**Hand-over after the visit to the formulation laboratory**

They measure particle size and zeta potential of suspensions by light scattering. Someone stands by all day changing cuvettes. They want a benchtop cuvette sampler: a light-scattering analyzer and a robot arm in one unit that works through 80 samples overnight. We expect to sell 100 a year.

**Samples**
- 40 capped cuvettes, 12.5 × 12.5 × 45 mm, and 40 capillary cuvettes of the same foot with side electrodes.
- Light is taken at 175°, 90° and 15°. The sample is held at a set temperature, up to 120 °C in glass.
- Two full cuvettes (9 ml) spilled at the measuring place must not reach optics or electronics.

**Arm**
- Carries 0.5 kg at the fingertips at any reach and grips with 10 N.
- They will fit their own tools later and present them at any angle, so the tool flange is ISO 9409-1-50-4-M6.
- No fence. It must stop when the tool pushes with more than 50 N or moves faster than 250 mm/s, and must not sink when the power fails.

**Place**
- Bench space 1,000 mm wide and 700 mm deep, including everything that sticks out at front and rear. Ceiling 1,300 mm above the bench.
- The bench takes 80 kg.
- 100 to 240 V mains; arm and controls are rated at 240 W. Laboratory network.
- Clean indoor air, wet wipes, curious fingers: IP20. No laser light may escape, not even while a sample is changed.

**Money**
- Works cost 25,000 euros a unit. Tooling for the whole product no more than 20,000 euros, because we don't know whether there will be a second hundred.

---

**What the arm has to reach**

Eighty pockets, one measuring well and any tool angle set the layout. A gantry over racks and well would be the simplest machine: about 360 by 210 mm of travel covers every place. It cannot tilt a tool, and neither can a four-axis arm. I take six axes, with the last three meeting in one point so that the controller can solve the angles directly.

The analyzer needs about 455 mm of width and a rack 315. An arm between them would add its 124 mm foot to an 844 mm deck: 968 mm, inside the limit but with 32 mm to spare. The analyzer is also far deeper than two racks, so there is free deck behind them. The arm goes there, 180 mm right of the middle and 148 behind it.

Each rack holds ten columns at 26 mm and four rows at 24. The farthest pocket is 348 mm from the arm's axis. With the tool pointing down, the wrist is 151 mm above the shoulder when a cuvette stands in its pocket. Two links of 190 mm would leave √(380² − 348²) = 152 mm, so the cuvette could be lifted 1 mm. Two of 208 mm leave 228 mm, a lift of 77 mm, of which the wrist bend's range of 116° allows about 71. A capillary cuvette with its plugs stands 59 mm above the pocket floor, so 12 mm remain over the neighbours.

Longer links hurt at the other end. The nearest pocket is 92 mm away and folds the elbow to 129.8°, against a range of 130°. That is why the pocket field sits 7 mm forward in the rack; centred, it would ask 130.8°.

**Joints that hold still and carry their own leads**

Stretched level, the fingertips are 713 mm from the shoulder, so the payload alone asks 0.5 × 9.81 × 0.713 = 3.5 N m. With the arm's own weight I estimate 22 N m at the shoulder, 11 at the elbow and 3.6 at the wrist bend, to be confirmed by weighing. Reaching full speed in a quarter second adds 7, 2 and 1. That is on the safe side, since 250 mm/s at the fingertips holds a stretched arm to 20°/s.

Planetary gears with 5 arc minutes of play would move a cuvette 0.5 mm sideways at the farthest pocket, where it has 0.2 mm each way. Strain wave gears with a crossed roller output bearing avoid that and leave the middle hollow. Taking 65 % efficiency:

- J1 and J2: 0.28 N m × 160 × 0.65 = 29 N m; the gear is rated 28, peak 50. J2's 29 N m while accelerating uses the peak rating briefly.
- J3: 0.28 × 100 × 0.65 = 18 N m; gear 16, peak 32.
- J4 to J6: 0.13 × 100 × 0.65 = 8.5 N m; gear 5.4, peak 19.

Weight puts no torque on J1, but sharing J2's drive saves a size. Spring-applied brakes of 0.4 N m hold 64 N m at J1 and J2, and 40 at J3 to J6.

Each drive is a cartridge, built and run in on the bench. Its flange has one screw out of pitch, so it fits one way only. The leads run through a cable tube with an 8.4 mm bore, and are tied on both sides of the joint so that they twist only in the tube. A fixed guide with an 8 mm mouth keeps them off the turning rim. An optical head reads the rotor and a magnet chip the output. Two microcontrollers per joint report these separately to a safety monitor, which trips at 50 N or 250 mm/s. A 6 mm pin in an arc groove ends each axis 1° past its software range.

**Links and covers for a hundred arms**

An upper arm milled from solid starts as a block of 95 × 105 × 297 mm, 8 kg, for a piece of about 1 kg. Die-casting tools for five links would use up the tooling money. I have the links sand-cast hollow in A356 with 4 mm walls, and the seats, hubs and landings milled. In the upper arm's neck, even if the inner wall alone carried J2's peak (4 mm thick, 60 mm wide), the stress is 50,000 / (4 × 60² / 6) = 21 MPa, against a yield strength of about 80 even as cast.

The seven arm covers are printed in nylon powder with 2 mm walls, since seven moulds would break the same budget. They open the links where the output screws and boards must be reached.

**Fingers between the cuvettes**

One pinion drives two racks, so both jaws stay centred. The 16 mm gearmotor's 0.25 N m on a 5 mm pitch radius gives 50 N, 25 for each jaw. The pads are 71 mm beyond the middle of the racks and cock each jaw in its guide, which has 37.5 mm of length. The teeth also press each rack sideways with 9 N. With dry friction of 0.3, (25 − 0.3 × 9) / (1 + 2 × 0.3 × 71 / 37.5) = 10.4 N reaches the pad; greased, about 15 N. Fully open, a finger's back is 17 mm from the cuvette's middle, and the next cuvette's face is at 17.75, so over the racks the controller opens each jaw only 3 mm of its 5.

**Keeping light in and liquid out**

One milled aluminium bench carries laser, lens, collimators, trap and cell, so the machine tool sets their places, and only the fine adjustment of mirror, lens and collimators is left. Separate brackets would each need setting as well. The bench is a trough with a screwed lid and foam seals, so the beam is enclosed everywhere but at the well's open top and its drain, whose tube is blackened. Two reed switches cut laser and electrodes when the sample lid opens.

The cell is a 30 mm aluminium block on a 4 mm phenolic insulator, with a Peltier element on its right side. A leaf spring seats the cuvette against two datum walls. Windows close the light ports, so a spill leaves only by a 4 mm drain into a tray of 76 × 20 × 8 mm, 12 ml.

**Cabinet**

Deck and bottom plate are 12 mm aluminium, about 14 kg and 13 kg. In steel they would add some 50 kg and break the bench limit. Eight M6 tie rods clamp four extruded posts between them; one die serves all corners. The panels are 2 mm steel, laser-cut, and need no tools of their own. Racks are milled acetal on one 6 mm and one 8 mm pin, so they seat one way only. The electrics stand upright facing a rear hatch.

Bought in are gears, motors, brakes, bearings, optical units, control units and the 24 V supply. The read head is specified by its interface; I still have to choose one.

**Assembly and service**

Cartridges go into shoulder, elbow and wrist; then the links are joined from the foot outward, threading and tying the leads before the covers close. The cabinet is built from the bottom plate up until the deck is drawn down on its posts; side panels and hatch close it at the very end. The analyzer is built on its own base, with the optics aligned first. The arm is bolted to the deck and plugged in through the hatch. To take a gear off its drive, the stop pin that stands over one of the gear's screws is drawn by its M4 thread.

**Check against the brief**

- 80 samples of two kinds: met, 2 × 40. The nearest pocket leaves 0.2° of elbow range, so rack positions must be taught with care. A neighbour that leans in its pocket would touch a fully open finger: 0.4 mm of play over 13 mm of depth leans its top 1.2 mm, and 0.75 is free. With the jaws opened 3 mm, 17.75 − 15 = 2.75 mm is free.
- Overnight: to be tested; twelve hours leave 9 minutes for each sample.
- Three angles: met by the ports. Holding 120 °C: to be tested. A finger can touch the hot block through the open well: the lid needs a lock until it has cooled, which isn't in the model yet.
- Spill of 9 ml: the tray holds 12 ml; the tightness of the sealed joints is to be tested.
- 0.5 kg at any reach: met on the estimated weights, 22 N m at the shoulder against 28 rated.
- Grip 10 N: met with greased guides, about 15 N. Dry it is 10.4 N before losses in the teeth, too thin a margin to count on, so greasing belongs to the service.
- Any tool angle: missed in places. Above the farthest pocket, J5 lets the tool point straight down only up to about 71 mm of lift. The laboratory must name the angles it needs, for a check of the joint ranges before release.
- ISO flange: met for bolt circle, pilot, pin and outside. The collar is 74 mm wide where the standard has 63, so its last 6 mm are turned down to 63. The seats of plug socket and guide button end 0.5 mm short of that step; a tool that reaches farther over the flange strikes the collar.
- Stop at 50 N and 250 mm/s: missed as yet, for I have not calculated a safety performance level. It must be worked out from the failure rates and fault detection of both channels, monitor, relay and contactors before anyone works beside the arm. The stop itself is to be tested.
- No sinking without power: met, all six joints have brakes, which hold 64 N m against 22 at the shoulder and 40 against 11 at the elbow. Without its own, J6 would turn under an off-centre tool when its axis is not upright. The six draw 1.0 A, which would leave a 1 A breaker no margin, so theirs is set to 2 A.
- Width: met, 844 of 1,000 mm. Depth: met, 591 of 700 mm over stop button and network lead, which leaves 109 for mains plugs. At the nearest pockets the elbow leans about 7 mm farther back than the lead.
- Height: met, 1,125 of 1,300 mm upright with a cuvette held.
- Mass: met, 68 of 80 kg.
- Mains voltage and network: met by the supply and the panel sockets for arm and controls. The analyzer's control unit has its own supply, which must still be specified for 100 to 240 V.
- 240 W: met, since the controller holds drives and gripper together to 6.5 A: 6.5 + 1.0 + 0.4 + 0.85 = 8.75 A at 24 V, or 210 W. The last two are estimates; even doubled, they stay within the supply's 10 A. Without that limit the drives' 8 A would bring the sum to 10.25 A even with the gripper at rest, 6 W too much, and the supply covers that for 3 s only.
- IP20: met at the cabinet's vents, which are 5 mm wide, and under the measuring cell's housing. There a gap of 13 mm beside the analyzer's base would let a finger into the air duct, so a tongue of the base with 5 mm slots closes it; the fan's air is to be tested with it. The gripper's open shroud is to be tested.
- Wet wipes: not shown. The deck is bare aluminium, so it must be tried with the laboratory's cleaning agents.
- No escaping laser light: to be tested, at the drain too.
- Cost and tooling: not costed. Sand casting, printed covers, laser-cut panels and shared drive sizes serve both, but quotes must be added up against 25,000 and 20,000 euros before release.

**Open points**

Several things hold up the release of the model below: a calculated performance level for the stop, the choice of read head, the voltage range of the analyzer's supply, the lid's lock, the costs, and the answers and tests named above.

design.py (build123d, millimetres) builds the pieces and their assembly, and ends with product, the parts list, where each made piece names the folder of its shop programs. Its other words: bodies: what moves as one, the first standing still; joins: how the copies of a body hold; joints: a tree, each at 0 in the pose drawn; after: joints that move first; stops: copies that meet at the end of a range; couples: gears, screws, belts and cables; cables: drawn only; order: each copy with the way it comes from, and how far; show: about six seconds of the product at work; bends: pressed aside as the other moves; yearly: how many are made in a year; spec: the ratings, loads, sizes and flows of such a product; drives: what moves each axis; tools: tool points with their payload; unit: two parts of one bought reducer or screw. Part 1 of 5:

FILE: design.py
"""Cuvette sampler: a cabinet that carries a particle analyzer, two cuvette racks and a six-axis arm with a gripper."""

import functools
import math
from typing import NamedTuple

from build123d import *


# ---------------------------------------------------------------- cabinet
DECK_LENGTH, DECK_TOP, PLATE, PLATE_EDGE = 844, 184, 12, 1.5
CABINET_LENGTH, CABINET_DEPTH, CORNER = 784, 520, 38
WING_CLIP, WING_RADIUS, WING_HOLE, WING_HOLE_AT = 66, 4, 5, (408, 170)
PAD_D, PAD_HEIGHT, PAD_AT = 30, 2, (330, 205)
PLINTH = 2  # the bottom plate stands out so far all round
FLOOR_TOP, DECK_UNDER = PAD_HEIGHT + PLATE, DECK_TOP - PLATE
POST_HEIGHT = DECK_UNDER - FLOOR_TOP
POST_X, POST_Y = CABINET_LENGTH / 2 - CORNER, CABINET_DEPTH / 2 - CORNER
POST_LEG, POST_GROOVE, POST_LIP, POST_TAP = 26, (2.4, 5), 1.5, 12
TIE_AT, TIE_SEAT, TIE_SINK = [(7.5, 23), (7.5, -18.5)], 5, 18  # tie rods in a post, the plate left under their nuts, and the nuts' pockets
PANEL, PANEL_PLAY, PANEL_FLANGE, FLANGE_SCREWS, RELIEF = 2, 0.4, 24, (-255, 0, 255), (2.5, 6)
PANEL_Y = CABINET_DEPTH / 2 - POST_LIP - POST_GROOVE[0] / 2
PANEL_SCREW_Y, PANEL_SCREW_Z = 205, (18, 140)
BUTTON_X, STOP_Z, RESET_Z, BUTTON_HOLE, LEGEND_D = 324, 120, 66, 22.3, 44  # IEC 60947-5-1 panel hole
KEY_NOTCH, RING_NUT, BARREL_Z_ENDS, BLOCK_DEPTH = (3.2, 13), (29, 6), (-12, -20), 48  # IEC 60947-5-1 key notch: width, reach from the middle
SIGN_X, ROUND_SIGN, WARNING_SIGN = -318, (139, 48), (71, 44)
SWITCH_AT, SWITCH_PLATE = (150, 90), (40, 18, 119)
EARTH_TABS = {"Left panel": (-90, 30), "Front panel": (-300, 30), "Rear panel": (230, 20), "Right panel": (90, 30), "Service hatch": (-200, -45)}  # inside each panel
EARTH_BAR, EARTH_BAR_AT, EARTH_BAR_SCREWS, DECK_EARTH_AT = (100, 10, 10), (-40, 62), 88, (-60, 225)
INLET_AT, INLET_HOLE, INLET_SCREWS, INLET_DEPTH = (-290, 80), (27.5, 47.5), 40, 55  # IEC 60320 C14 module
SOCKETS_AT = [(-220, 75), (-220, 130)]  # RJ45 feed-throughs, for the laboratory's network and for the analyzer
HATCH_AT, HATCH_OPENING, HATCH_LAP, CLINCH_HOLE = (65, 93), (470, 110), 16, 5.4  # the service hatch in the rear panel
VENTS, VENT_PITCH, VENT_SIZE = 24, 14, (80, 5)
STIFFENER, STIFFENER_X, STIFFENER_PITCH, STIFFENER_SINK = (25, 440, 20), (-170, 270), 190, 7
CHASSIS, CHASSIS_AT, CHASSIS_FLANGE, CHASSIS_SCREWS = (500, 134, 4), (60, 70), 40, (-225, -75, 75, 225)  # it stands upright and faces the hatch
RAIL_LENGTH, RAIL_Z, RAIL_SCREWS, EARTH_AT = 480, 93, 460, (-235, 45)  # EN 60715 rail, 35 x 7.5
RAIL_UNITS = {"Power supply": ([-175], 63, 125, 113), "Circuit breaker": ([-115], 36, 90, 98), "Terminal block": ([-65], 52, 60, 46), "Contactor": ([-10, 38], 45, 58, 57), "Safety relay": ([75], 23, 99, 112),
              "Arm socket": ([107], 30, 60, 40), "Safety monitor": ([137], 23, 99, 112), "Controller": ([187], 70, 100, 90)}  # x of each copy, width, length, height
LUG, LOCK_WASHER, EARTH_STUD = 0.8, (8, 4.3, 0.5), 12  # each earth lug lies between two serrated washers
ARM_PLUG, RELEASE_AT = (18, 10, 20), (300, 205)  # the arm's plug, and the button that releases its brakes
LAMP_AT, LAMP_D, LAMP_TOP, LAMP_STAND, LAMP_BORE = (294, 152), 30, 55, (24, 33), 12.5
LAMP_STEM = LAMP_STAND[1] + PLATE  # M12 x 1, screwed into the deck

# ---------------------------------------------------------------- racks and cuvettes
RACK, RACK_RADIUS, RACK_X, RACK_Y = (315, 134, 20), 6, 243, (-107, 27.5)
COLUMNS, COLUMN_PITCH, ROWS, ROW_PITCH, ROW_SHIFT = 10, 26, 4, 24, -7
CUVETTE, CUVETTE_HEIGHT, POCKET, POCKET_DEPTH, POCKET_RELIEF = 12.5, 45, 12.9, 14, 3.4  # standard 10 mm cuvette
RACK_PIN_X, RACK_PIN_Y, RACK_SLOT, LEAD_IN = 146, (-30, 30), 2, 1  # one pin lies in a slot, so that the rack can grow
RACK_PIN_D, RACK_PIN_PLAY, RACK_PIN_DEPTH = (6, 8), 0.2, 10  # the pins differ, so that a rack seats one way only

# ---------------------------------------------------------------- analyzer (its z starts at its base plate)
ANALYZER_Z, CAST_WALL, BASE, NOSE = 200, 4.5, 6, 49
LIGHT_X, DARK_X, TRIM = (-392, -372, -122, -103), (-100, 42, 50), 3
CROWN = [(-240, 0), (-265, NOSE), (-261, 67), (-130, 137), (188, 137), (224, 121), (226, NOSE), (224, 0)]  # y, z of the light cover
FLANK = [(-212, 0), (-229, NOSE), (-227, 55), (-103, 122), (208, 122), (222, 114), (224, NOSE), (222, 0)]  # y, z of its sides and the dark cover
KNEE_RADIUS, DARK_CORNER, GRIP = 200, 20, (226, 40, 1.5)
FOIL, FOIL_LAMPS, LED_HOLE = (242, 95, 0.5), [(-112, -19), (-112, -33)], 3.2
LIGHT_LUGS = [(x, y) for x in (-350, -144) for y in (-222, 205)]
DARK_LUGS = [(x, y) for x in (-78, 22) for y in (-194, 205)]
SIDE_SCREWS = [(-380, y) for y in (-150, 0, 150)]
FEET_AT, FOOT_D, FOOT_PLATE, CUP_D, CUP_HEIGHT, CUP_FLOOR = [(x, y) for x in (-346, 6) for y in (-172, 176)], 28, (44, 2), 38, 7.5, 4
BUMPER, BUMPERS_AT = (30, 12, 6), [(-353, -211), (-170, -211)]  # under the analyzer's nose
LOCATOR_AT, LOCATOR = [(61, -181), (61, 190)], (20, 22)
MODULE_X, MODULE_Y, MODULE_TOP, MODULE_WALL = (-56, 58), (-58, 74), 124, 3
WELL_AT, WELL_FLOOR, TUB, TUB_Y, TUB_FLOOR = (1, -17), 49, (66, 74), 1, 85
TUB_HOLE, TUB_LIP = (35, 36), 1.5  # the tub empties over a lip into the cell's cap
MODULE_VENTS, MODULE_VENT, MODULE_VENT_Z = 22, 2, (14, 108)  # the slots in the module's right side, as wide as the bars between them
DUCT_X, DUCT_WALL, DUCT_PLAY, FAN_SHROUD_X = 24, 2, 1, 43  # a wall across the module parts the cooling air from the cell; a shroud round the fan parts its inlet from its outlet
DUCT_LEAD_WAY, FAN_LEAD_Y, SWITCH_LEAD_AT = 6, 34, (-44, 100)  # the leads' ways through that wall
MODULE_SCREWS = [(x, y) for x in (-38, 34) for y in (-52, 68)]
MODULE_OPENINGS, LID_KEY = {"front": ((-33, 20), 71.5), "left": ((-46, 60), 84)}, (32, 6, 0.5)  # the openings are open downward, for the bench and the leads
LID, LID_RADIUS, LID_PLAY, LID_GROOVE = (73, 92, 5), 7, 0.4, (53, 68, 4, 1.5)
LID_HINGE, KNUCKLE, HINGE_BLOCK = (48, 125), 14, 12
HINGE_FOOT, HINGE_BORE, HINGE_SCREW, HINGE_LEAD, HINGE_SLOT, TRUNNION = 13, (10.3, 10), (3.5, 3.9), 8, 1.6, 5.5  # the motor comes with its leads, so their slot is open to the mouth
LID_MOTOR, LID_SHAFT, LID_MOTOR_FLAT = (10, 44), (3, 8), 4  # it lies in the lid's knuckle
MAGNET, MAGNETS_AT = (4, 2), [(-18, -88), (33, -79), (33, -45)]
LID_SWITCH, LID_SWITCHES_AT = (4, 15, 4), [(-12, -41, 90), (39, -26, 0)]  # x, y, angle; a magnet lies over one end of each reed
BEAM_Z, AXIS_HEIGHT = WELL_FLOOR + 8.5, 10  # the usual beam height of a cuvette, and the beam's height in the optical units
BENCH_X, BENCH_Y, BENCH_TOP, BENCH_WALL = (-84, 32), (-184, -113), 68.5, 8  # the box of the optics
BENCH_NOTCH, BENCH_LEDGE, BENCH_EDGE = (-20, 24), 3, 1.5  # the front wall is only a ledge in line with the ports, and its edge clears the lid's bend
BENCH_FLAP, BENCH_LID_PLAY, BENCH_LID_TAP = (-26, 29, 26), 0.5, 9  # the lid's flange shuts that notch: x of its ends, length
BENCH_LID_SCREWS = [*[(x, y) for x in (-80, 28) for y in (-165, -117)], *[(x, y) for x in (-27, 14) for y in (-75, 24)]]
GROMMET, GROMMET_HOLE, GROMMET_FLANGE = 2.5, 6, (9, 0.8)
GROMMETS_AT = {"Laser": (-51, -162), "Beam splitter": (-26, -162), "Attenuator": (-14, -162), "Detector": (-47, -138), "side fibre": (-58, -130), "forward fibre": (-68, -130),
               "Temperature probe": (-15, -48), "Peltier element": (-14, 13)}  # where each lead passes the bench's lid
BENCH_FIXINGS = [(-74, -174), (-26, -174), (-74, -124), (22, -124)]
TABLE_X, TABLE_END, TABLE_TOP, TABLE_FILLET = (-31, 18), 28, 14, 10.5  # the bench runs on round the cell as a trough
COOLER_WAY, GASKET, GASKET_HOLE = 44, 3, 42  # the trough's opening toward the heat sink, and the foam that is squeezed between them
CELL, CELL_TOP, CELL_SCREWS, CELL_DOWEL, INSULATOR = 30, 77.5, 20, (3, 16), 4
CELL_Z, CELL_COLLAR = TABLE_TOP + INSULATOR, (38, 10)  # the collar is foam, squeezed between the bench's lid and the cell's cap
CELL_HEIGHT, BASE_TAP, CELL_PORTS, WINDOW = CELL_TOP - CELL_Z, 8, {270: 5, 90: 10, 180: 4}, (15, 1)  # the ports' directions and diameters, and the windows that shut them
WELL_RELIEF, WELL_RELIEF_AT, WELL_CUTTER, SPRING_ROOM, DRAIN_AT = 4, 5.35, 5, 8, (-5.6, 5.6)  # the cuvette's spring hangs in the rear left corner, over the drain
LEAF, LEAF_BEND, LEAF_PATH = (5, 0.3), 1.2, [(20.5, 0), (10.5, 0), (8.1, -14.5), (9.2, -17.5)]  # that spring as it is bent: along the well's diagonal, and down from the cap's floor
DRAIN, DRAIN_TUBE, DRAIN_SEAT, DRAIN_WAY = 4, (6, 28), 6, 6.5
TRAY, TRAY_AT, TRAY_WALL, TRAY_RADIUS, TRAY_SINK = (80, 24, 10), (18, -18), 2, 6, 1  # it holds 12 ml, and stands in a recess of the deck under the drain
CELL_CAP, CELL_CAP_FLOOR, CELL_CAP_RIM, CELL_CAP_HOLE, CELL_CAP_FIXINGS, CELL_CAP_PIN = (44, 50, 6.5), 3, 1.75, 20, 12, (2, 4.5)  # two dowels in front, two screws behind
PELTIER, SINK, SINK_SCREWS, SINK_TAP, PROBE, PROBE_AT = 4, (60, 6, 20, 12), 36, 6.3, (3, 18), (5, 44)
COOLER_Z = BENCH_TOP + PANEL - SINK[0] / 2
ELECTRODE, ELECTRODE_TIP, ELECTRODE_TAG = (12, 17, 8), (8.5, 84), (12, -21)  # spring contacts for a capillary cuvette
CONTROL_UNIT, CONTROL_AT, CONTROL_SCREWS, CONTROL_PANEL = (200, 240, 80), (-250, 70), (130, 210), (120, 34, 34)  # its sockets look out at the rear
# The optical units: x and y, length and width, and their screws. The first four lie against the bench's front wall
OPTICAL_UNITS = {"Laser": ((-51, -166), (34, 20), [(-11, -6.5), (11, 6.5)]), "Beam splitter": ((-26, -166), (12, 20), [(0, -6.5)]), "Attenuator": ((-14, -166), (10, 20), [(0, -6.5)]),
                 "Mirror mount": ((1, -166), (18, 20), [(-5.5, -6.5), (5.5, -6.5)]), "Detector": ((-47, -134), (50, 24), [(-18, -7), (18, 7)])}
# What is screwed into the bench's walls, all aimed at the cell: direction from the cell, thread, pitch. The beam runs along +y
OPTICAL_PORTS = [("Focusing lens", 270, 8, 1), ("Beam trap", 90, 8, 1), *[("Collimator", 90 + scattering, 6, 0.5) for scattering in (175, 90, 15)]]
BASE_OUTLINE = [(-388, -203), (-366, -231), (-128, -231), (-106, -203), (28, -203), (42, -185), (42, -50), (54, -50), (54, 66), (42, 66), (42, 213), (-388, 213)]
DUCT_SLOTS_AT, DUCT_SLOTS, DUCT_SLOT_PITCH, DUCT_SLOT = (46, 8), 14, 8, (12, 5)  # the base's tongue keeps fingers out of the air duct, and lets air in

# ---------------------------------------------------------------- arm
# Links are drawn with the arm upright: x forward, y along the bending axes, z up.
ARM_AT, SHOULDER_Z, UPPER_ARM, FOREARM = (180, 148), 374, 208, 208
J1_SEAM, J2_SEAM, J3_SEAM, J4_SEAM, J5_SEAM, J6_SEAM = 160, 9, -17, 81, -19, 120
GAP, LINK_WALL, COVER_WALL, DRAFT, STOCK = 0.4, 4, 2, 0.03, 1.5  # each link ends GAP short of its seam
ELBOW_R, NECK_R = 41.5, 37
POSE = {"J1": -47.3, "J2": 11.2, "J3": 65.9, "J4": 0, "J5": 102.9, "J6": 42.7}
FOOT_CORNER, FOOT_DOWEL_HOLE = 10, 6.03
FOOT_FLANGE, FOOT_SCREWS, FOOT_DOWELS, FOOT_WAY = (124, 104, 10), (104, 84), [(-54, 0), (54, 14)], 44


class Knee(NamedTuple):
    """A link that turns a corner: a column along z that carries a cheek, with a barrel about y."""
    radius: float
    outer: float  # the cheek's outer face
    outer_edge: float
    inner: float  # its inner face
    inner_edge: float
    top: float  # the column's top, below the barrel's axis
    top_edge: float
    ramp: tuple  # where the column swells into the cheek
    blends: tuple  # the cheek's fillets to the column and to the barrel


SHOULDER = Knee(47.5, 58, 27, 15, 10, 75, 20, (-100, -59), (11, 10))
FOREARM_KNEE = Knee(NECK_R, 56, 22, 19, 8, 50, 17, (-76, -32), (7, 2))
WRIST = Knee(NECK_R, 42, 14, 10, 11, 53, 20, (-90, -50), (9, 6))
CRANK_FACES, CRANK_Z, CRANK_SLOPE, CRANK_BENDS, CRANK_EDGE = (-48, -25.5, 26.5, 57), (93, 120), 19, (22, 16), (13, 11)
DOME, DOME_TAIL, DOME_BLENDS = [(31, 0), (21, 47)], 37.5, (32, 28)
SCOOP = [(43, -18), (56, -20), (70, -25), (87, -40)]  # z, y: the elbow's neck gives way to the upper arm

# Each link is lofted through these sections, given as y, z of the two ends of a line across its side view.
SHOULDER_RIBS = [(48, -164, -48, -164), (48, -141, -48, -148), (48, -116, -48, -134), (48, -95, -48, -122), (43, -80, -48, -113), (27, -75, -48, -104),
                 (6, -75, -51, -93), (-10, -73, -55, -81), (-15, -65, -58, -65), (-15, -58, -58, -41), (-14, -53, -58, -11), (-12, -50, -58, 19),
                 (-9, -48, -51, 41), (-5, -48, -33, 48), (0, -48, -14, 48), (6, -48, 1, 48), (13, -48, 13, 48)]
UPPER_ARM_RIBS = [(5, 48, 5, -48), (11, 48, 18, -48), (16, 48, 35, -48), (20, 49, 52, -42), (23, 51, 57, -15), (25, 54, 57, 20), (26, 59, 57, 50),
                  (26, 68, 57, 73), (22, 80, 54, 95), (9, 89, 31, 110), (-10, 96, 8, 118), (-30, 104, -11, 125), (-44, 116, -21, 132), (-48, 133, -25, 142),
                  (-48, 153, -25, 152), (-48, 176, -25, 159), (-48, 205, -23, 163), (-48, 234, -21, 165), (-41, 249, -19, 166), (-27, 250, -16, 166), (-13, 250, -13, 166)]
ELBOW_RIBS = [(-50, 42, -50, -42), (-46, 42, -28, -42), (-43, 42, -3, -42), (-41, 43, 24, -42), (-39, 44, 50, -37), (-38, 46, 67, -17), (-37, 50, 71, 12),
              (-37, 57, 64, 42), (-37, 68, 48, 68), (-37, 86, 38, 88), (-37, 108, 37, 108), (-37, 131, 37, 131)]
FOREARM_RIBS = [(37, -85, -37, -85), (37, -74, -37, -80), (37, -63, -38, -76), (32, -53, -39, -72), (18, -50, -41, -68), (2, -50, -45, -63), (-9, -49, -49, -57),
                (-14, -47, -53, -48), (-15, -42, -56, -32), (-14, -39, -56, -6), (-12, -38, -55, 20), (-9, -37, -42, 35), (-5, -37, -22, 37), (-1, -37, -1, 37)]
WRIST_RIBS = [(37, -124, -37, -124), (37, -106, -37, -112), (37, -89, -37, -101), (37, -73, -37, -92), (32, -59, -38, -85), (19, -53, -39, -78), (3, -53, -41, -70),
              (-7, -52, -42, -61), (-10, -47, -42, -48), (-10, -43, -42, -30), (-9, -40, -42, -6), (-7, -38, -42, 18), (-4, -37, -37, 35), (0, -37, -22, 37),
              (6, -37, -6, 37), (14, -37, 10, 37), (23, -37, 23, 37)]


class Hatch(NamedTuple):
    """Where a cover parts from its link: a plane across y, the side on which the cover lies, its limits in z, and its screws (x, z)."""
    y: float
    side: int
    z: tuple
    screws: list


SHOULDER_HATCH = Hatch(-35, -1, (-84, 56), [(0, 42.5), (-42.5, -60), (42.5, -60)])
LOWER_HATCH = Hatch(41, 1, (-56, 116), [(-40.5, 65), (40.5, 65), (-24, -35), (24, -35)])
UPPER_HATCH = Hatch(-39, -1, (100, 258), [(-23.5, 229.5), (23.5, 229.5), (-33, 142), (33, 142)])
ELBOW_HATCH = Hatch(33, 1, (-50, 74), [(-32, 40), (32, 40), (0, -37)])
FOREARM_HATCH = Hatch(-41, -1, (-72, 46), [(0, 30), (-27, -38), (27, -38)])
WRIST_HATCH = Hatch(-24, -1, (-78, 46), [(0, 32), (-31, -49), (31, -49)])
CAP_Y, CAP_Z, CAP_SCREWS, CAP_HUB, CAP_SEAT = -16, -67, (32, 90, 148), 31.5, 33  # the forearm's cap, with radial screws
CAP_SCREW_Z, CAP_BOSS = -59.5, 6  # the screws lie over the stop pin's groove
COVER_SEAT, COVER_BOSS, COVER_TAP, COVER_SINK, CAP_TAP = 3, (8.5, 12), 6.6, 5.2, 7.3
WEB, WEBS = 7, {"shoulder": (20, (-90, -37)), "upper arm": (16, (26, 188)), "wrist": (16, (-58, -29))}  # a pair of ribs through each neck: x, z
DRIVE_ROOM = 1.5  # the elbow's lowest cover boss is milled back so far from the drive beside it
RATING_PLATE, RATING_PLATE_Z = (48, 42, 0.2), -152  # on the back of the shoulder's column
MARK = (2, 1, 2.4)  # zero marks beside the seams: diameter, depth, distance


# ---------------------------------------------------------------- joint drives
class Size(NamedTuple):
    """One size of drive: its gearing and torques in N m, three lengths, then diameters, circles and threads."""
    name: str
    motor: str  # the size whose motor and end cap it takes
    ratio: int
    rated: float
    peak: float
    length: float  # of the reducer
    plate: float  # of the hub that is screwed to it
    stop_pin: float
    gear: float
    spigot: float
    cup: float  # the flexspline
    ring: float  # the output bearing's inner ring
    gear_circle: float
    output_circle: float
    output_thread: float
    flange: float
    flange_circle: float
    flange_thread: float
    pilot: float
    barrel: float
    cap_circle: float
    stator: float
    rotor: float

    @property
    def hub_floor(self):
        return self.length - HUB_PILOT

    @property
    def hub_back(self):
        return self.length + self.plate

    @property
    def groove(self):
        """The depth of the stop pin's groove."""
        return STOP_PIN_Z + self.stop_pin + STOP_PLAY - self.hub_floor


# The reducers have the diameters, lengths, masses and rated torques of the CSD-2UH units 20, 17 and 14.
LARGE = Size("Large", "Large", 160, 28, 50, 29.7, 4.5, 18, 70, 54, 52, 46, 62, 38, 4, 85, 77, 3, 68, 64, 57, 50, 30)
MEDIUM = Size("Medium", "Large", 100, 16, 32, 26.5, 4.5, 14, 62, 46, 44, 39, 53, 32, 4, 76, 70.5, 3, 65, 64, 57, 50, 30)
SMALL = Size("Small", "Small", 100, 5.4, 19, 25, 3.5, 12, 55, 40, 38, 32, 47, 25, 3, 66, 61, 2.5, 54, 53, 45.5, 38, 22)
FIT, GRIP_FIT, SHAFT_GRIP = 0.02, 0.03, 0.01  # a pilot's clearance comes off the spigot; a pin's interference; a bearing's, m5
# Along a drive's axis, from the front face of its housing toward the output:
SPLINE_Z, CUP_Z, GEAR_SEAT, STOP_PIN_Z, HUB_PILOT, OUTPUT_TAP = 6, 10, 11, 14, 1, 8
FLANGE_Z, SEAT_Z, BARREL_Z, CAP_BACK = -5, -12, -25, -30
BEARING, FRONT_BEARING_Z, REAR_BEARING_Z, SEAL_D, CAP_WAY, SPRING = (15, 24, 5), -7, -28, 21, 19, 0.5  # 6802
STACK_Z, WAVE_Z, BRAKE_Z, BOARD_Z = (-19, -11), (1.5, 6.5), -40, -45
SHAFT_BORE, SHAFT_END, SHAFT_FLAT, SHAFT_SEAT, SHAFT_COLLAR = 11, 14, 6.5, 17, 19
CODE_DISC, DISC_HUB, DISC_SEAT, DISC_Z = 26, 17, 12.7, (-42.3, -36.5)  # the rotor's encoder is optical, so that the output's ring is the only magnet near the board
OUTPUT_MAGNET, MAGNET_Z = (14, 10), (-46, -43)
TUBE, TUBE_FLANGE, TUBE_PLAY, HUB_WAY = (10.5, 8.4), (13, 1.5), 0.03, 14
PIN, PIN_DEPTH, STOP_PIN, STOP_PLAY = 3, 4.5, 6, 0.3
TUBE_SEAL, TUBE_SEAL_GROOVE, TUBE_SEAL_Z = 1.78, 13.6, (-11, -9)  # an X-ring in the rotor shaft runs on the cable tube, squeezed 12 %, and keeps the gear's grease from brake and code disc
STOP_PIN_THREAD = (4, 6)  # a stop pin stands over one of the reducer's screws, and is drawn out by this thread
CLIP, CLIP_SCREW, CLIP_LOOP, CLIP_WINDOW = (6.6, 8.1, 2), 5.4, 2, (5.4, 2.8)  # a tie mount's foot, its screw's place along it, its tie's width, and the room for the leads
GUIDE_BORE, GUIDE_BELL, GUIDE_REACH, GUIDE_ARM, GUIDE_ARM_LIFT = 8, 1.8, 9, 2.4, 1.3  # the cable guide is narrower than the tube, and its arms bridge the board's parts
GUIDE_ARMS, GUIDE_EYE, SLEEVE = {120: 135, 240: 205}, 6.6, (4, 2.7, 3)  # the angle of each arm's screw, and of its root; the screws bear on metal sleeves
TONGUE, TONGUE_UNDER, TONGUE_TOPS, TIE = (5.6, 2), 1, {"power": 3, "signal": 2.2, "tool": 2.2}, (1.8, 0.8, 3.4)  # each lead is tied to a tongue of the guide; the tie's width, thickness and loop
READ_HEAD_ANGLE, READ_HEAD_NOSE, READ_HEAD_BODY, READ_HEAD_SCREWS = 300, (8.5, 7, 1.9), (13.6, 18.2, 10, 4), 5  # radius, width and height of the nose; radii, width and height of the body
BRAKE_D, BRAKE_CIRCLE, LEAD_AT, LEAD_ANGLE, LEAD_WAY = 37, 32, 16.3, 210, 3.5
BOARD_D, BOARD_BORE, BOARD_CIRCLE, BOARD_THICK, BOARD_FLAT = 52, 15, 44, 1.6, (20.6, 300)  # the flat clears the elbow's cored neck by 2
SIX, FLANGE_ANGLES, DRIVE_TURN = range(30, 390, 60), (10, 60, 120, 180, 240, 300), -30  # one flange screw is offset, so a drive fits one way only
OUTPUT_ANGLES, DOWEL_ANGLE = range(0, 360, 60), 30
CLIP_ANGLES, DECK_CLIP = {1: [], 2: [270], 3: [270], 4: [270], 5: [270], 6: [150, 270]}, 38  # the tie mounts on each hub; that of J1 is under the deck, so far from the axis
STANDOFF_ANGLES, CAP_ANGLES, BRAKE_ANGLES = (0, 120, 240), (60, 180, 300), (30, 150, 270)
MOTOR_SOCKET, BRAKE_SOCKET, HEAD_SOCKET, BOARD_FACE = (-17, 2), (17, -7), (-2, -19), BOARD_Z - BOARD_THICK  # the mouths of the three sockets on the motor's side
# The sockets on a board's outer side, each with the radius of its mouth and its angle: those for the cable tube face inward, those for the link outward.
TUBE_SOCKETS, LINK_SOCKETS = {"power": (16, 48), "signal": (16.2, 263), "tool": (15.8, 338)}, {"power": (24, 150), "signal": (23.5, 99)}
POWER_SPREAD = 19  # the drive rail's two sockets for the tube lie so many degrees to either side of its tongue


class Joint(NamedTuple):
    """An axis. Its drive is sunk into one link (seat) and turns the hub of the other; seat and hub are the drive's place in each link."""
    number: int
    size: Size
    limit: float
    speed: float
    sink: float
    radius: float
    seat: Location
    hub: Location


def joint(number, size, limit, speed, sink, radius, seat, hub):
    return Joint(number, size, limit, speed, sink, radius, seat * Pos(0, 0, -sink), hub * Pos(0, 0, -sink))


DOWN, TO_PLUS_Y, TO_MINUS_Y = Rot(180, 0, 0), Rot(-90, 0, 0), Rot(90, 0, 0)
FOOT_HEIGHT = SHOULDER_Z - J1_SEAM - DECK_TOP
J1 = joint(1, LARGE, 150, 60, 11, SHOULDER.radius, Pos(0, 0, -J1_SEAM) * DOWN, Pos(0, 0, FOOT_HEIGHT) * Rot(0, 0, -90) * DOWN)
J2 = joint(2, LARGE, 100, 60, 8, SHOULDER.radius, Pos(0, J2_SEAM, 0) * TO_PLUS_Y, Pos(0, J2_SEAM, 0) * TO_PLUS_Y)
J3 = joint(3, MEDIUM, 130, 60, 11, ELBOW_R, Pos(0, J3_SEAM, 0) * TO_MINUS_Y, Pos(0, J3_SEAM, UPPER_ARM) * TO_MINUS_Y)
J4 = joint(4, SMALL, 170, 90, 7, NECK_R, Pos(0, 0, FOREARM - J4_SEAM), Pos(0, 0, -J4_SEAM))
J5 = joint(5, SMALL, 116, 90, 6.5, NECK_R, Pos(0, -J5_SEAM, 0) * TO_PLUS_Y, Pos(0, J5_SEAM, 0) * TO_MINUS_Y)
J6 = joint(6, SMALL, 170, 120, 7, NECK_R, Pos(0, 0, -J6_SEAM) * DOWN, Location())
JOINTS, OVERRUN = [J1, J2, J3, J4, J5, J6], 1  # the stop pins meet so far past the controller's limits

# ---------------------------------------------------------------- collar and gripper (z toward the fingertips, y to the front)
COLLAR, COLLAR_END, GUIDE_BUTTON_ANGLE, PLUG_BEND = 35, 6, 276, 11  # the collar's end is turned down to the ISO flange's outside
PLUG_ANGLE, PLUG_Z = 147, 22.5  # the socket clears the reducer and a flange thread
ISO_FACE, ISO_CIRCLE, ISO_PILOT, ISO_PIN, ISO_ANGLES = 63, 50, 31.5, 6, (45, 135, 225, 315)  # ISO 9409-1-50-4-M6
ADAPTER, TOOL_PLATE, SPIGOT, TOOL_SEAT, BODY_SEAT = 7, 16, 4, 8, 6
LEAD_NOTCH, LEAD_SLOT = (10, 47), 6  # the motor comes with its lead and plug, so both ways are open to an edge
SHROUD_ROWS = [(7, 47, 47, 10.5), (24, 47, 47, 10.5), (29, 46.5, 46.5, 10), (34, 44.5, 45, 8.5), (40, 41, 42.5, 5.5), (53, 34.5, 37, 1), (71, 27.5, 32, 0), (89, 20, 27, 0)]  # z, half widths, middle
SHROUD_SCREW_Z, SHROUD_ANGLES, SHROUD_NOTCH = 11.5, (8, 98, 188, 278), (21, 69)
BODY_SPIGOT, BODY_TAP, SHROUD_TAP, PINION_BORE = (16.9, 1.5), 7, 5, (3.04, 1.02)  # the pinion's bore and its flat
BODY, BODY_END, BODY_SCREWS, MOTOR_Z, MOTOR_D, MOTOR_SCREWS = (24, 44), 70, 16, (18, 58), 16, 12
MODULE, TEETH, RACK_GAPS, RACK_Z, RACK_BACK, RACK_Y_ENDS, STROKE, SLIDE_PLAY = 0.5, 20, 13, 62, 10, (-20, 22), 5, 0.05
JAW_HEAD, JAW_Z, JAW_PIN, GUIDE_COVER, GUIDE_SCREWS = 6, (73.5, 85), (7.3, 13), (31, 3), 23
FINGER_SCREWS, FINGER_SCREW_Z, FINGER_Z, FINGER_WIDTHS, FINGER_BACK, FINGER_FLANGE = 8.6, 77.5, (71, 89, 130, 142), (18, 8), 12, 4
FINGER_RIB, FINGER_PAD, PAD_SQUEEZE, GRIP_DEPTH = (7, 1.5, 3.2), (8, 10, 1), 0.1, 7  # the rib: width, height, radius of its root

CLEARANCE = {2: 2.4, 2.5: 2.9, 3: 3.4, 4: 4.5, 5: 5.5, 6: 6.6}
PITCH = {2: 0.4, 2.5: 0.45, 3: 0.5, 4: 0.7, 5: 0.8, 6: 1, 8: 1}  # M8 is the fine thread of the collar's socket and button
UP = (Align.CENTER, Align.CENTER, Align.MIN)


# ================================================================ plain features
def around(circle, angles, z=0):
    """Points on a circle of that diameter."""
    return [(circle / 2 * math.cos(math.radians(a)), circle / 2 * math.sin(math.radians(a)), z) for a in angles]


def corners(length, width, x=0, y=0):
    return [(x + i * length / 2, y + k * width / 2) for i in (-1, 1) for k in (-1, 1)]


def turned(outline):
    """A solid of revolution about z from (radius, z) points."""
    return Solid.revolve(Face(Wire.make_polygon([(r, 0, z) for r, z in outline])), 360, Axis.Z)


def rod(d, z0, z1, x=0, y=0):
    return Solid.make_cylinder(d / 2, abs(z1 - z0), Plane((x, y, min(z0, z1))))


def ring(d, bore, z0, z1):
    return turned([(bore / 2, z0), (d / 2, z0), (d / 2, z1), (bore / 2, z1)])


def block(x, y, z):
    return Solid.make_box(abs(x[1] - x[0]), abs(y[1] - y[0]), abs(z[1] - z[0]), Plane((min(x), min(y), min(z))))


def slot(centres, width, z0, z1):
    """A round-ended slot along y."""
    return Solid.extrude(Face(Edge.make_line((0, -centres / 2, z0), (0, centres / 2, z0)).offset_2d(width / 2)), (0, 0, z1 - z0))


def lead_in(side, top):
    """The chamfer round the mouth of a square pocket."""
    mouth = Face.make_rect(side + 2 * LEAD_IN, side + 2 * LEAD_IN, Plane.XY.offset(top))
    return Solid.extrude_taper(mouth.fillet_2d(LEAD_IN + 0.5, mouth.vertices()), (0, 0, -LEAD_IN), 45)


def rods(d, points, z0, z1, at=Location()):
    """Holes or bosses along z of the place at."""
    return [at * rod(d, z0, z1, *p[:2]) for p in points]


def tapped(thread, points, mouth, depth, at=Location()):
    """Blind threads from z = mouth, depth deep (negative: downward), with the tap drill running on two pitches."""
    way = math.copysign(1, depth)
    core, end = (thread - PITCH[thread]) / 2, mouth + depth
    hole = turned([(0, mouth), (thread / 2, mouth), (thread / 2, end), (core, end), (core, end + way * 2 * PITCH[thread]), (0, end + way * 2 * PITCH[thread])])
    return [at * Pos(*p[:2]) * hole for p in points]


def countersunk(thread, depth):
    """A clearance hole down from z = 0 that takes an ISO 10642 head flush."""
    head, bore = 1.12 * thread, CLEARANCE[thread] / 2
    return turned([(0, 0), (head, 0), (bore, bore - head), (bore, -depth), (0, -depth)])


def cut(*groups):
    """Takes solids, or lists of them, off the part being built, group by group."""
    for group in groups:
        add(group, mode=Mode.SUBTRACT, clean=False)


# ================================================================ flowing skins
# A form gives, for a point, its distance from the surface and the outward direction there.
def flat(p, way, at, draft=DRAFT):
    """A face that looks toward way (y, z), and leans in from the parting plane x = 0 by the draft."""
    ridge = math.hypot(p[0], 3)
    return p[1] * way[0] + p[2] * way[1] - at + draft * (ridge - 3), (draft * p[0] / ridge, *way)


def column(p, radius):
    reach = math.hypot(p[0], p[1]) or 1e-9
    return reach - radius, (p[0] / reach, p[1] / reach, 0)


def ball(p, centre, radius):
    way = (p[0], p[1] - centre[0], p[2] - centre[1])
    reach = math.hypot(*way) or 1e-9
    return reach - radius, tuple(w / reach for w in way)


def outline(p, z0, r0, z1=None, r1=None):
    """The outline seen along y: a circle about z0, or a belt round that and a second one."""
    taper, z = 0, z0
    if z1 is not None:
        taper = (r0 - r1) / (z1 - z0)
        z = min(max(p[2] - abs(p[0]) * taper / math.sqrt(1 - taper * taper), z0), z1)
    reach = math.hypot(p[0], p[2] - z) or 1e-9
    return reach - r0 + taper * (z - z0), (p[0] / reach, 0, (p[2] - z) / reach)


def rounded(one, other, radius):
    """What two forms share, with the edge between them rounded."""
    (a, m), (b, n) = one, other
    c = max(-0.999, min(0.999, m[0] * n[0] + m[1] * n[1] + m[2] * n[2]))
    u, v = a + radius - (b + radius) * c, b + radius - (a + radius) * c
    if u <= 0 or v <= 0:
        return one if a > b else other
    way = [u * i + v * k for i, k in zip(m, n)]
    length = math.hypot(*way) or 1
    return math.sqrt(u * u + v * v + 2 * u * v * c) / (1 - c * c) - radius, tuple(w / length for w in way)


def blended(one, other, radius):
    """Two forms together, with a fillet where they meet."""
    inside_out = lambda form: (-form[0], tuple(-w for w in form[1]))
    return inside_out(rounded(inside_out(one), inside_out(other), radius))


def ease(value, start, end):
    t = min(max((value - start) / (end - start), 0), 1)
    return t * t * (3 - 2 * t)


def knee_form(k, p):
    swell = ease(p[2], *k.ramp)
    back, edge = flat(p, (-1, 0), k.radius + (k.outer - k.radius) * swell, 0), k.radius + (k.outer_edge - k.radius) * swell
    cheek = rounded(rounded(outline(p, -400, k.radius, 0, k.radius), back, edge), flat(p, (1, 0), -k.inner), k.inner_edge)
    post = rounded(column(p, k.radius), flat(p, (0, 1), -k.top), k.top_edge)
    barrel = rounded(outline(p, 0, k.radius), back, edge)
    return blended(blended(cheek, post, k.blends[0]), barrel, k.blends[1])


def upper_arm_form(p):
    far, upper_in, lower_in, near = CRANK_FACES
    s, c = math.sin(math.radians(CRANK_SLOPE)), math.cos(math.radians(CRANK_SLOPE))
    outer_low, outer_high = flat(p, (1, 0), near, 0), flat(p, (-1, 0), -far, 0)
    above = blended(rounded(outer_low, flat(p, (s, c), CRANK_Z[1] * c), CRANK_BENDS[0]), flat(p, (1, 0), upper_in), CRANK_BENDS[1])
    below = blended(rounded(outer_high, flat(p, (-s, -c), -CRANK_Z[0] * c), CRANK_BENDS[0]), flat(p, (-1, 0), -lower_in), CRANK_BENDS[1])
    sides, edge = outline(p, 0, SHOULDER.radius, UPPER_ARM, ELBOW_R), CRANK_EDGE[0] + (CRANK_EDGE[1] - CRANK_EDGE[0]) * ease(p[2], *CRANK_Z)
    band = max(rounded(sides, above, edge), rounded(sides, below, edge))
    band = blended(band, rounded(outline(p, 0, SHOULDER.radius), outer_low, edge), 10)
    return blended(band, rounded(outline(p, UPPER_ARM, ELBOW_R), outer_high, edge), 6)


def elbow_form(p):
    barrel, neck = ball(p, (min(p[1], DOME[0][0]), 0), ELBOW_R), ball(p, (0, max(p[2], 10)), NECK_R)
    (y0, z0), (y1, z1) = DOME
    length = math.dist(*DOME)
    along, across = ((p[1] - y0) * (y1 - y0) + (p[2] - z0) * (z1 - z0)) / length, ((p[1] - y0) * (z1 - z0) - (p[2] - z0) * (y1 - y0)) / length
    t = min(max((along - math.hypot(p[0], across) * (ELBOW_R - DOME_TAIL) / length) / length, 0), 1)
    dome = ball(p, (y0 + (y1 - y0) * t, z0 + (z1 - z0) * t), ELBOW_R + (DOME_TAIL - ELBOW_R) * t)
    return blended(blended(dome, neck, DOME_BLENDS[0]), barrel, DOME_BLENDS[1] * (0.3 + 0.7 * ease(p[1], -35, 0)))


SKINS = {"shoulder": (functools.partial(knee_form, SHOULDER), SHOULDER_RIBS, SHOULDER.radius), "upper arm": (upper_arm_form, UPPER_ARM_RIBS, 45),
         "elbow": (elbow_form, ELBOW_RIBS, 40), "forearm": (functools.partial(knee_form, FOREARM_KNEE), FOREARM_RIBS, NECK_R),
         "wrist": (functools.partial(knee_form, WRIST), WRIST_RIBS, NECK_R)}


def section(form, rib, half_width, wall, spokes=32):
    """Half the outline of a form in the plane of one rib, wall inside its surface."""
    y0, z0, y1, z1 = rib
    middle, side = (0, (y0 + y1) / 2, (z0 + z1) / 2), []
    for i in range(spokes + 1):
        s, c = math.sin(math.pi * i / spokes), math.cos(math.pi * i / spokes)
        spoke = (half_width * s, (y0 - y1) / 2 * c, (z0 - z1) / 2 * c)
        at = lambda t: tuple(m + t * w for m, w in zip(middle, spoke))
        low, high = 0, 0.05
        while form(at(high))[0] < -wall:
            low, high = high, high + 0.05
        for _ in range(12):
            t = (low + high) / 2
            low, high = (t, high) if form(at(t))[0] < -wall else (low, t)
        side.append(at(low))
    lead, tail = math.dist(side[0], side[1]), math.dist(side[-1], side[-2])
    return Edge.make_spline(side, [(lead, 0, 0), (-tail, 0, 0)], parameters=list(range(spokes + 1)), scale=False)


@functools.cache
def skin(link, wall=0):
    """A link's outer body or, with a wall, the room inside it."""
    form, ribs, half_width = SKINS[link]
    rows = [[2 * u - v for u, v in zip(*ribs[:2])], *ribs, [2 * v - u for u, v in zip(*ribs[-2:])]]
    weights = [((1 - t) ** 3, 4 - 6 * t * t + 3 * t ** 3, 1 + 3 * t * (1 + t - t * t), t ** 3) for t in (0, 1 / 3, 2 / 3)]
    ribs = [[sum(w * v for w, v in zip(weight, values)) / 6 for values in zip(*rows[i:i + 4])] for i in range(len(ribs) - 1) for weight in weights] + ribs[-1:]
    sections = [section(form, rib, half_width, wall) for rib in ribs]
    half = Shell.make_loft([Wire([edge]) for edge in sections]).face()
    ends = [Face(Wire([edge, edge.mirror(Plane.YZ)])) for edge in (sections[0], sections[-1])]
    return Solid(Shell([half, half.mirror(Plane.YZ), *ends])).fix()


# ================================================================ arm links and covers
ALONG_Y = Plane.XZ.location  # x and z of a link as x and y; its z is the link's -y


def seat_ring(j):
    return j.seat * rod(2 * j.radius - 3, SEAT_Z, j.sink + 6)


def seat_bore(j, stock=0):
    """The face, flange recess and pilot bore that take a drive; with stock, as they are cored."""
    face, wide, floor, pilot = j.sink - GAP + stock, j.size.flange / 2 + 0.5 - stock, FLANGE_Z + stock, j.size.pilot / 2 - stock
    return j.seat * turned([(0, face + 20), (j.radius + 2, face + 20), (j.radius + 2, face), (wide + 0.5, face), (wide, face - 0.5), (wide, floor),
                            (pilot + 0.5, floor), (pilot, floor - 0.5), (pilot, SEAT_Z - 1), (0, SEAT_Z - 1)])


def flange_screws(j):
    return around(j.size.flange_circle, [a + DRIVE_TURN for a in FLANGE_ANGLES])


def seat_holes(j):
    return rods(j.size.flange_thread, flange_screws(j), FLANGE_Z + 1, SEAT_Z - 1, j.seat)


def hub_ring(j):
    return j.hub * rod(2 * j.radius - 3, j.sink - 6, j.size.hub_back + STOCK)


def hub_room(j):
    """The radius left round the gear; it is less where the forearm's cap lies round the hub, and where the collar carries its socket."""
    return j.size.gear / 2 + 1.5 if j in (J4, J6) else j.size.flange / 2 + 0.5


def hub_outline(j, stock=0):
    """The room for the gear, the pilot recess and the cable way of a driven link; with stock, as they are cored."""
    s, face, wide, pilot = j.size, j.sink + GAP - stock, hub_room(j) - stock, j.size.ring / 2
    floor = [(pilot + 0.3, s.hub_floor), (pilot, s.hub_floor + 0.3), (pilot, s.length), (HUB_WAY / 2, s.length), (HUB_WAY / 2, s.hub_back), (0, s.hub_back)]
    return [(wide + 0.5, face), (wide, face + 0.5), (wide, s.hub_floor - stock), *([(0, s.hub_floor - stock)] if stock else floor)]


def hub_bore(j, stock=0):
    face = j.sink + GAP - stock
    return j.hub * turned([(0, face - 20), (j.radius + 2, face - 20), (j.radius + 2, face), *hub_outline(j, stock)])


def spot_face(j):
    return j.size.output_circle + 1.75 * j.size.output_thread + 1


def stop_sweep(j):
    return j.limit + OVERRUN - math.degrees(2 * STOP_PLAY / j.size.gear_circle)


def stop_groove(j):
    arc = Edge.make_circle(j.size.gear_circle / 2, start_angle=-stop_sweep(j), end_angle=stop_sweep(j))
    return arc.offset_2d(STOP_PIN / 2 + STOP_PLAY)


def clip_screws(j):
    """The tie mounts on the back of a hub stand between the output screws, on their milled seat."""
    return around(j.size.output_circle, CLIP_ANGLES[j.number])


def hub_holes(j):
    """The stop pin's groove, the output screws' holes, the dowel's, and the tie mounts' threads."""
    s = j.size
    groove, through = Solid.extrude(Pos(0, 0, s.hub_floor - 1) * Face(stop_groove(j)), (0, 0, s.groove + 1)), (s.hub_floor, s.hub_back + 1, j.hub)
    return [j.hub * groove, *rods(CLEARANCE[s.output_thread], around(s.output_circle, OUTPUT_ANGLES), *through), *rods(PIN + 0.1, around(s.output_circle, [DOWEL_ANGLE]), *through),
            *rods(2, clip_screws(j), *through)]


def hub_back(j):
    return j.hub * rod(spot_face(j), j.size.hub_back, j.size.hub_back + STOCK + 1)


def mark_place(j, hub):
    """The zero mark on the front of a link, beside the seam; z points out of the metal."""
    return (j.hub if hub else j.seat) * Pos(j.radius, 0, j.sink + (MARK[2] if hub else -MARK[2])) * Rot(0, 90, 0)


def marks(seats=(), hubs=()):
    return [mark_place(j, hub) * rod(MARK[0], -MARK[1], 1) for group, hub in ((seats, False), (hubs, True)) for j in group]


def hatch_room(h, stock=0, play=0):
    """All that lies on the cover's side of a hatch."""
    return block((-60, 60), (h.y + h.side * stock, h.y + h.side * 60), (h.z[0] + stock + play, h.z[1] - stock - play))


def hatch_places(h):
    """The screws' places on the parting; z points out through the cover."""
    return [Pos(x, h.y, z) * (TO_PLUS_Y if h.side > 0 else TO_MINUS_Y) for x, z in h.screws]


def hatch_bosses(h):
    return [at * rod(COVER_BOSS[0], -COVER_BOSS[1], STOCK + 2) for at in hatch_places(h)]


def hatch_holes(h):
    return [tapped(2.5, [(0, 0)], 1, -COVER_TAP - 1, at)[0] for at in hatch_places(h)]


def scoop(shift=0):
    """The drafted cut that sets the elbow's neck back from the upper arm."""
    def side(x):
        back = shift + DRAFT * abs(x)
        curve = Edge.make_spline([(x, y + back - 1, z) for z, y in SCOOP])
        start, end = curve.start_point(), curve.end_point()
        return Wire([curve, *Wire.make_polygon([end, (x, -70, end.Z), (x, -70, -60), (x, J3_SEAM - 3 + shift, -60), start], close=False).edges()])
    return Solid.make_loft([side(-50), side(0), side(50)], ruled=True)


CAP_PLACES = [Rot(0, 0, a) * Pos(CAP_HUB, 0, CAP_SCREW_Z) * Rot(0, 90, 0) for a in CAP_SCREWS]


def cap_room(play=0):
    return block((-50, 50), (CAP_Y + play, 50), (CAP_Z + play, -NECK_R - 3 - play))


def cap_bosses():
    return [at * turned([(0, -CAP_TAP - 3), (CAP_BOSS / 2, -CAP_TAP - 3), (CAP_BOSS / 2, -2), (CAP_BOSS / 2 - 1.2, -0.3), (0, -0.3)]) for at in CAP_PLACES]


def cap_opening():
    """What the forearm leaves free for its cap: all but the hub and its bosses."""
    return cap_room() - J4.hub * rod(2 * CAP_HUB, 0, SMALL.hub_back + STOCK) - cap_bosses()


# The drives that each link carries, those that turn it, and its hatches.
LINKS = {"shoulder": ((J1, J2), (), (SHOULDER_HATCH,)), "upper arm": ((), (J2, J3), (LOWER_HATCH, UPPER_HATCH)), "elbow": ((J3, J4), (), (ELBOW_HATCH,)),
         "forearm": ((), (J4, J5), (FOREARM_HATCH,)), "wrist": ((J5, J6), (), (WRIST_HATCH,))}


@functools.cache
def link_room(link, wall=LINK_WALL):
    """The hollow of a link, between its walls, rings, bosses and ribs."""
    seats, hubs, hatches = LINKS[link]
    room = skin(link, wall).cut(scoop(wall + 0.5)) if link == "elbow" else skin(link, wall)
    room = room.cut(*map(seat_ring, seats), *map(hub_ring, hubs)).cut(*[boss for h in hatches for boss in hatch_bosses(h)])
    if link == "forearm":
        room = room.cut(*cap_bosses())
    if link in WEBS:
        x, z = WEBS[link]
        room = room.cut(*[block((i * x - WEB / 2, i * x + WEB / 2), (-70, 70), z) for i in (-1, 1)])
    return room


def cast_link(link):
    """Adds a link to the part being built: skin, hollow, hatches, seats, hubs and holes."""
    seats, hubs, hatches = LINKS[link]
    add(skin(link), clean=False)
    cut(link_room(link), [hatch_room(h) for h in hatches], [*map(seat_bore, seats), *map(hub_bore, hubs)])
    cut([hole for j in seats for hole in seat_holes(j)] + [hole for j in hubs for hole in hub_holes(j)] + [hole for h in hatches for hole in hatch_holes(h)] + marks(seats, hubs))
    cut(*map(hub_back, hubs))


def make_shoulder():
    with BuildPart() as part:
        cast_link("shoulder")
    return part.part


def make_upper_arm():
    with BuildPart() as part:
        cast_link("upper arm")
    return part.part


DRIVE_RELIEF = (J3.size.barrel + 2 * DRIVE_ROOM, COVER_BOSS[1] + 1)


def make_elbow():
    with BuildPart() as part:
        cast_link("elbow")
        cut(scoop(), Pos(0, ELBOW_HATCH.y, 0) * TO_PLUS_Y * rod(DRIVE_RELIEF[0], -DRIVE_RELIEF[1], 0))
    return part.part


def make_forearm():
    with BuildPart() as part:
        cast_link("forearm")
        cut(cap_opening(), [tapped(2.5, [(0, 0)], 1, -CAP_TAP - 1, at)[0] for at in CAP_PLACES])
    return part.part


def make_wrist():
    with BuildPart() as part:
        cast_link("wrist")
    return part.part

def cover(link, hatch):
    """A shell cut from the link's skin, with a boss and a sunk hole for each screw."""
    places = hatch_places(hatch)
    with BuildPart() as part:
        add(skin(link) & hatch_room(hatch, play=0.3), clean=False)
        cut(skin(link, COVER_WALL).cut(*[at * rod(COVER_SINK + 3, -1, 50) for at in places]))
        cut([at * turned([(0, -1), (CLEARANCE[2.5] / 2, -1), (CLEARANCE[2.5] / 2, COVER_SEAT), (COVER_SINK / 2, COVER_SEAT), (COVER_SINK / 2, 50), (0, 50)]) for at in places])
    return part.part


def make_shoulder_cover():
    return cover("shoulder", SHOULDER_HATCH)


def make_lower_arm_cover():
    return cover("upper arm", LOWER_HATCH)


def make_upper_arm_cover():
    return cover("upper arm", UPPER_HATCH)


def make_elbow_cover():
    return cover("elbow", ELBOW_HATCH)


def make_forearm_cover():
    return cover("forearm", FOREARM_HATCH)


def make_wrist_cover():
    return cover("wrist", WRIST_HATCH)


def make_forearm_cap():
    seat = CAP_SEAT - CAP_HUB
    with BuildPart() as part:
        add(skin("forearm") & cap_room(0.3), clean=False)
        cut(skin("forearm", COVER_WALL).cut(turned([(CAP_HUB + 0.5, CAP_Z), (45, CAP_Z), (45, CAP_SCREW_Z + 5), (CAP_HUB, CAP_SCREW_Z + 5), (CAP_HUB, CAP_Z + 1)])))
        cut([at * turned([(0, -1), (CLEARANCE[2.5] / 2, -1), (CLEARANCE[2.5] / 2, seat), (COVER_SINK / 2, seat), (COVER_SINK / 2, 9), (0, 9)]) for at in CAP_PLACES])
    return part.part


def rating_plate():
    (width, height, thick), r = RATING_PLATE, SHOULDER.radius
    half = r * math.sin(width / 2 / r)
    return ring(2 * (r + thick), 2 * r, RATING_PLATE_Z, RATING_PLATE_Z + height) & block((-2 * r, 0), (-half, half), (RATING_PLATE_Z, 0))


def make_arm_foot():
    with BuildPart() as part:
        with BuildSketch():
            RectangleRounded(*FOOT_FLANGE[:2], FOOT_CORNER)
        extrude(amount=FOOT_FLANGE[2])
        Cylinder(J1.radius, FOOT_HEIGHT - GAP, align=UP)
        cut(hub_bore(J1), hub_holes(J1), rod(spot_face(J1), 0, FOOT_HEIGHT + J1.sink - LARGE.hub_back))
        cut(rods(CLEARANCE[6], corners(*FOOT_SCREWS), 0, FOOT_FLANGE[2]), rods(FOOT_DOWEL_HOLE, FOOT_DOWELS, 0, FOOT_FLANGE[2]))
    return part.part


# ================================================================ joint drives
def housing_outside(s):
    """From the spigot in front to the rear face."""
    spigot, pilot = s.spigot / 2 - FIT / 2, s.pilot / 2 - FIT / 2
    return [(spigot - 0.3, 1), (spigot, 0.7), (spigot, 0), (s.flange / 2, 0), (s.flange / 2, FLANGE_Z), (pilot, FLANGE_Z), (pilot, SEAT_Z),
            (s.barrel / 2, SEAT_Z - 2), (s.barrel / 2, BARREL_Z + 0.5), (s.barrel / 2 - 0.5, BARREL_Z)]


def housing_inside(s):
    """From the rear face: the stator's seat, the front bearing's and the seal's."""
    stator, bearing = s.stator / 2, (BEARING[1] + FIT / 2) / 2
    return [(stator + 0.5, BARREL_Z), (stator, BARREL_Z + 0.5), (stator, STACK_Z[1]), (stator - 1, STACK_Z[1]), (stator - 1, FRONT_BEARING_Z), (bearing + 0.3, FRONT_BEARING_Z),
            (bearing, FRONT_BEARING_Z + 0.3), (bearing, FRONT_BEARING_Z + BEARING[2]), (SEAL_D / 2, FRONT_BEARING_Z + BEARING[2]), (SEAL_D / 2, 1)]


def housing(s):
    with BuildPart() as part:
        add(turned(housing_outside(s) + housing_inside(s)))
        cut(rods(CLEARANCE[s.flange_thread], around(s.flange_circle, FLANGE_ANGLES), FLANGE_Z, 0))
        cut(tapped(3, around(s.gear_circle, SIX), 0, -6), tapped(2.5, around(s.cap_circle, CAP_ANGLES), BARREL_Z, 6))
    return part.part


def make_large_housing():
    return housing(LARGE)


def make_medium_housing():
    return housing(MEDIUM)


def make_small_housing():
    return housing(SMALL)


def cap_outside(s):
    spigot, face = s.stator / 2 - FIT / 2, REAR_BEARING_Z + BEARING[2]
    return [(spigot - 0.3, face), (spigot, face - 0.3), (spigot, BARREL_Z), (s.barrel / 2, BARREL_Z), (s.barrel / 2, CAP_BACK)]


def cap_inside():
    bearing, face = BEARING[1] / 2 + FIT / 2, REAR_BEARING_Z + BEARING[2]
    return [(bearing + 0.3, face), (bearing, face - 0.3), (bearing, REAR_BEARING_Z - SPRING), (CAP_WAY / 2, REAR_BEARING_Z - SPRING), (CAP_WAY / 2, CAP_BACK)]


def end_cap(s):
    with BuildPart() as part:
        add(turned(cap_outside(s) + cap_inside()[::-1]))
        for d, circle, angles in ((CLEARANCE[2.5], s.cap_circle, CAP_ANGLES), (2.5, BOARD_CIRCLE, STANDOFF_ANGLES), (2, BRAKE_CIRCLE, BRAKE_ANGLES), (LEAD_WAY, 2 * LEAD_AT, [LEAD_ANGLE])):
            cut(rods(d, around(circle, angles), CAP_BACK, BARREL_Z + 3))
    return part.part


def make_large_end_cap():
    return end_cap(LARGE)


def make_small_end_cap():
    return end_cap(SMALL)


def shaft_outside(grind=0):
    """From the gear's end to the encoder's; grind is the stock left on the seats of the bearings and the code disc."""
    disc = DISC_SEAT / 2 + grind
    end, seat, step, collar, rear = SHAFT_END / 2, (BEARING[0] + SHAFT_GRIP) / 2 + grind, SHAFT_SEAT / 2, SHAFT_COLLAR / 2, REAR_BEARING_Z + BEARING[2]
    return [(end - 0.4, WAVE_Z[1]), (end, WAVE_Z[1] - 0.4), (end, WAVE_Z[0]), (seat - 0.3, WAVE_Z[0]), (seat, WAVE_Z[0] - 0.5), (seat, FRONT_BEARING_Z), (step, FRONT_BEARING_Z),
            (step, STACK_Z[1] + 2), (collar, STACK_Z[1] + 2), (collar, STACK_Z[1]), (step, STACK_Z[1]), (step, rear), (seat, rear), (seat, CAP_BACK + 0.5), (seat - 0.3, CAP_BACK),
            (end, CAP_BACK), (end, DISC_Z[1]), (disc, DISC_Z[1]), (disc, DISC_Z[0] + 0.3), (disc - 0.3, DISC_Z[0])]


SHAFT_FLATS = [WAVE_Z, (DISC_Z[0], CAP_BACK)]


def make_rotor_shaft():
    with BuildPart() as part:
        add(turned(shaft_outside() + [(SHAFT_BORE / 2, DISC_Z[0]), (SHAFT_BORE / 2, WAVE_Z[1])]))
        cut([block((SHAFT_FLAT, 9), (-9, 9), z) for z in SHAFT_FLATS], rod(TUBE_SEAL_GROOVE, *TUBE_SEAL_Z))
    return part.part


def tube_outside(s):
    """From the magnet's seat, over the lead-in for the seal and along the shank, to the flange that stops on the output ring."""
    seat, shank, flange = (OUTPUT_MAGNET[1] - TUBE_PLAY) / 2, (TUBE[0] - TUBE_PLAY) / 2, TUBE_FLANGE[0] / 2
    return [(seat - 0.2, MAGNET_Z[0]), (seat, MAGNET_Z[0] + 0.3), (seat, MAGNET_Z[1]), (seat + 0.1, MAGNET_Z[1]), (shank, MAGNET_Z[1] + 0.6),
            (shank, s.length), (flange, s.length), (flange, s.length + TUBE_FLANGE[1])]


def tube_mouths(s):
    """Both ends of the bore are flared for the leads."""
    bore, front = TUBE[1] / 2, s.length + TUBE_FLANGE[1]
    return [(bore + 1, front), (bore, front - 2)], [(bore + 0.3, MAGNET_Z[0]), (bore, MAGNET_Z[0] + 0.6)]


def cable_tube(s):
    front, rear = tube_mouths(s)
    with BuildPart() as part:
        add(turned(tube_outside(s) + front + rear[::-1]))
    return part.part


def make_large_cable_tube():
    return cable_tube(LARGE)


def make_medium_cable_tube():
    return cable_tube(MEDIUM)


def make_small_cable_tube():
    return cable_tube(SMALL)


READ_HEAD = Rot(0, 0, READ_HEAD_ANGLE)
READ_HEAD_FIXINGS = [tuple((READ_HEAD * Pos(sum(READ_HEAD_BODY[:2]) / 2, k * READ_HEAD_SCREWS / 2)).position)[:2] for k in (-1, 1)]


def make_driver_board():
    with BuildPart() as part:
        with BuildSketch():
            Circle(BOARD_D / 2)
            Circle(BOARD_BORE / 2, mode=Mode.SUBTRACT)
            with Locations(*around(BOARD_CIRCLE, STANDOFF_ANGLES)):
                Circle(2.7 / 2, mode=Mode.SUBTRACT)
            with Locations(*[(x, -y) for x, y in READ_HEAD_FIXINGS]):
                Circle(2.2 / 2, mode=Mode.SUBTRACT)
            with Locations(Rot(0, 0, -BOARD_FLAT[1]) * Pos(BOARD_FLAT[0], 0)):
                Rectangle(BOARD_D, BOARD_D, align=(Align.MIN, Align.CENTER), mode=Mode.SUBTRACT)
        extrude(amount=BOARD_THICK)
    return part.part
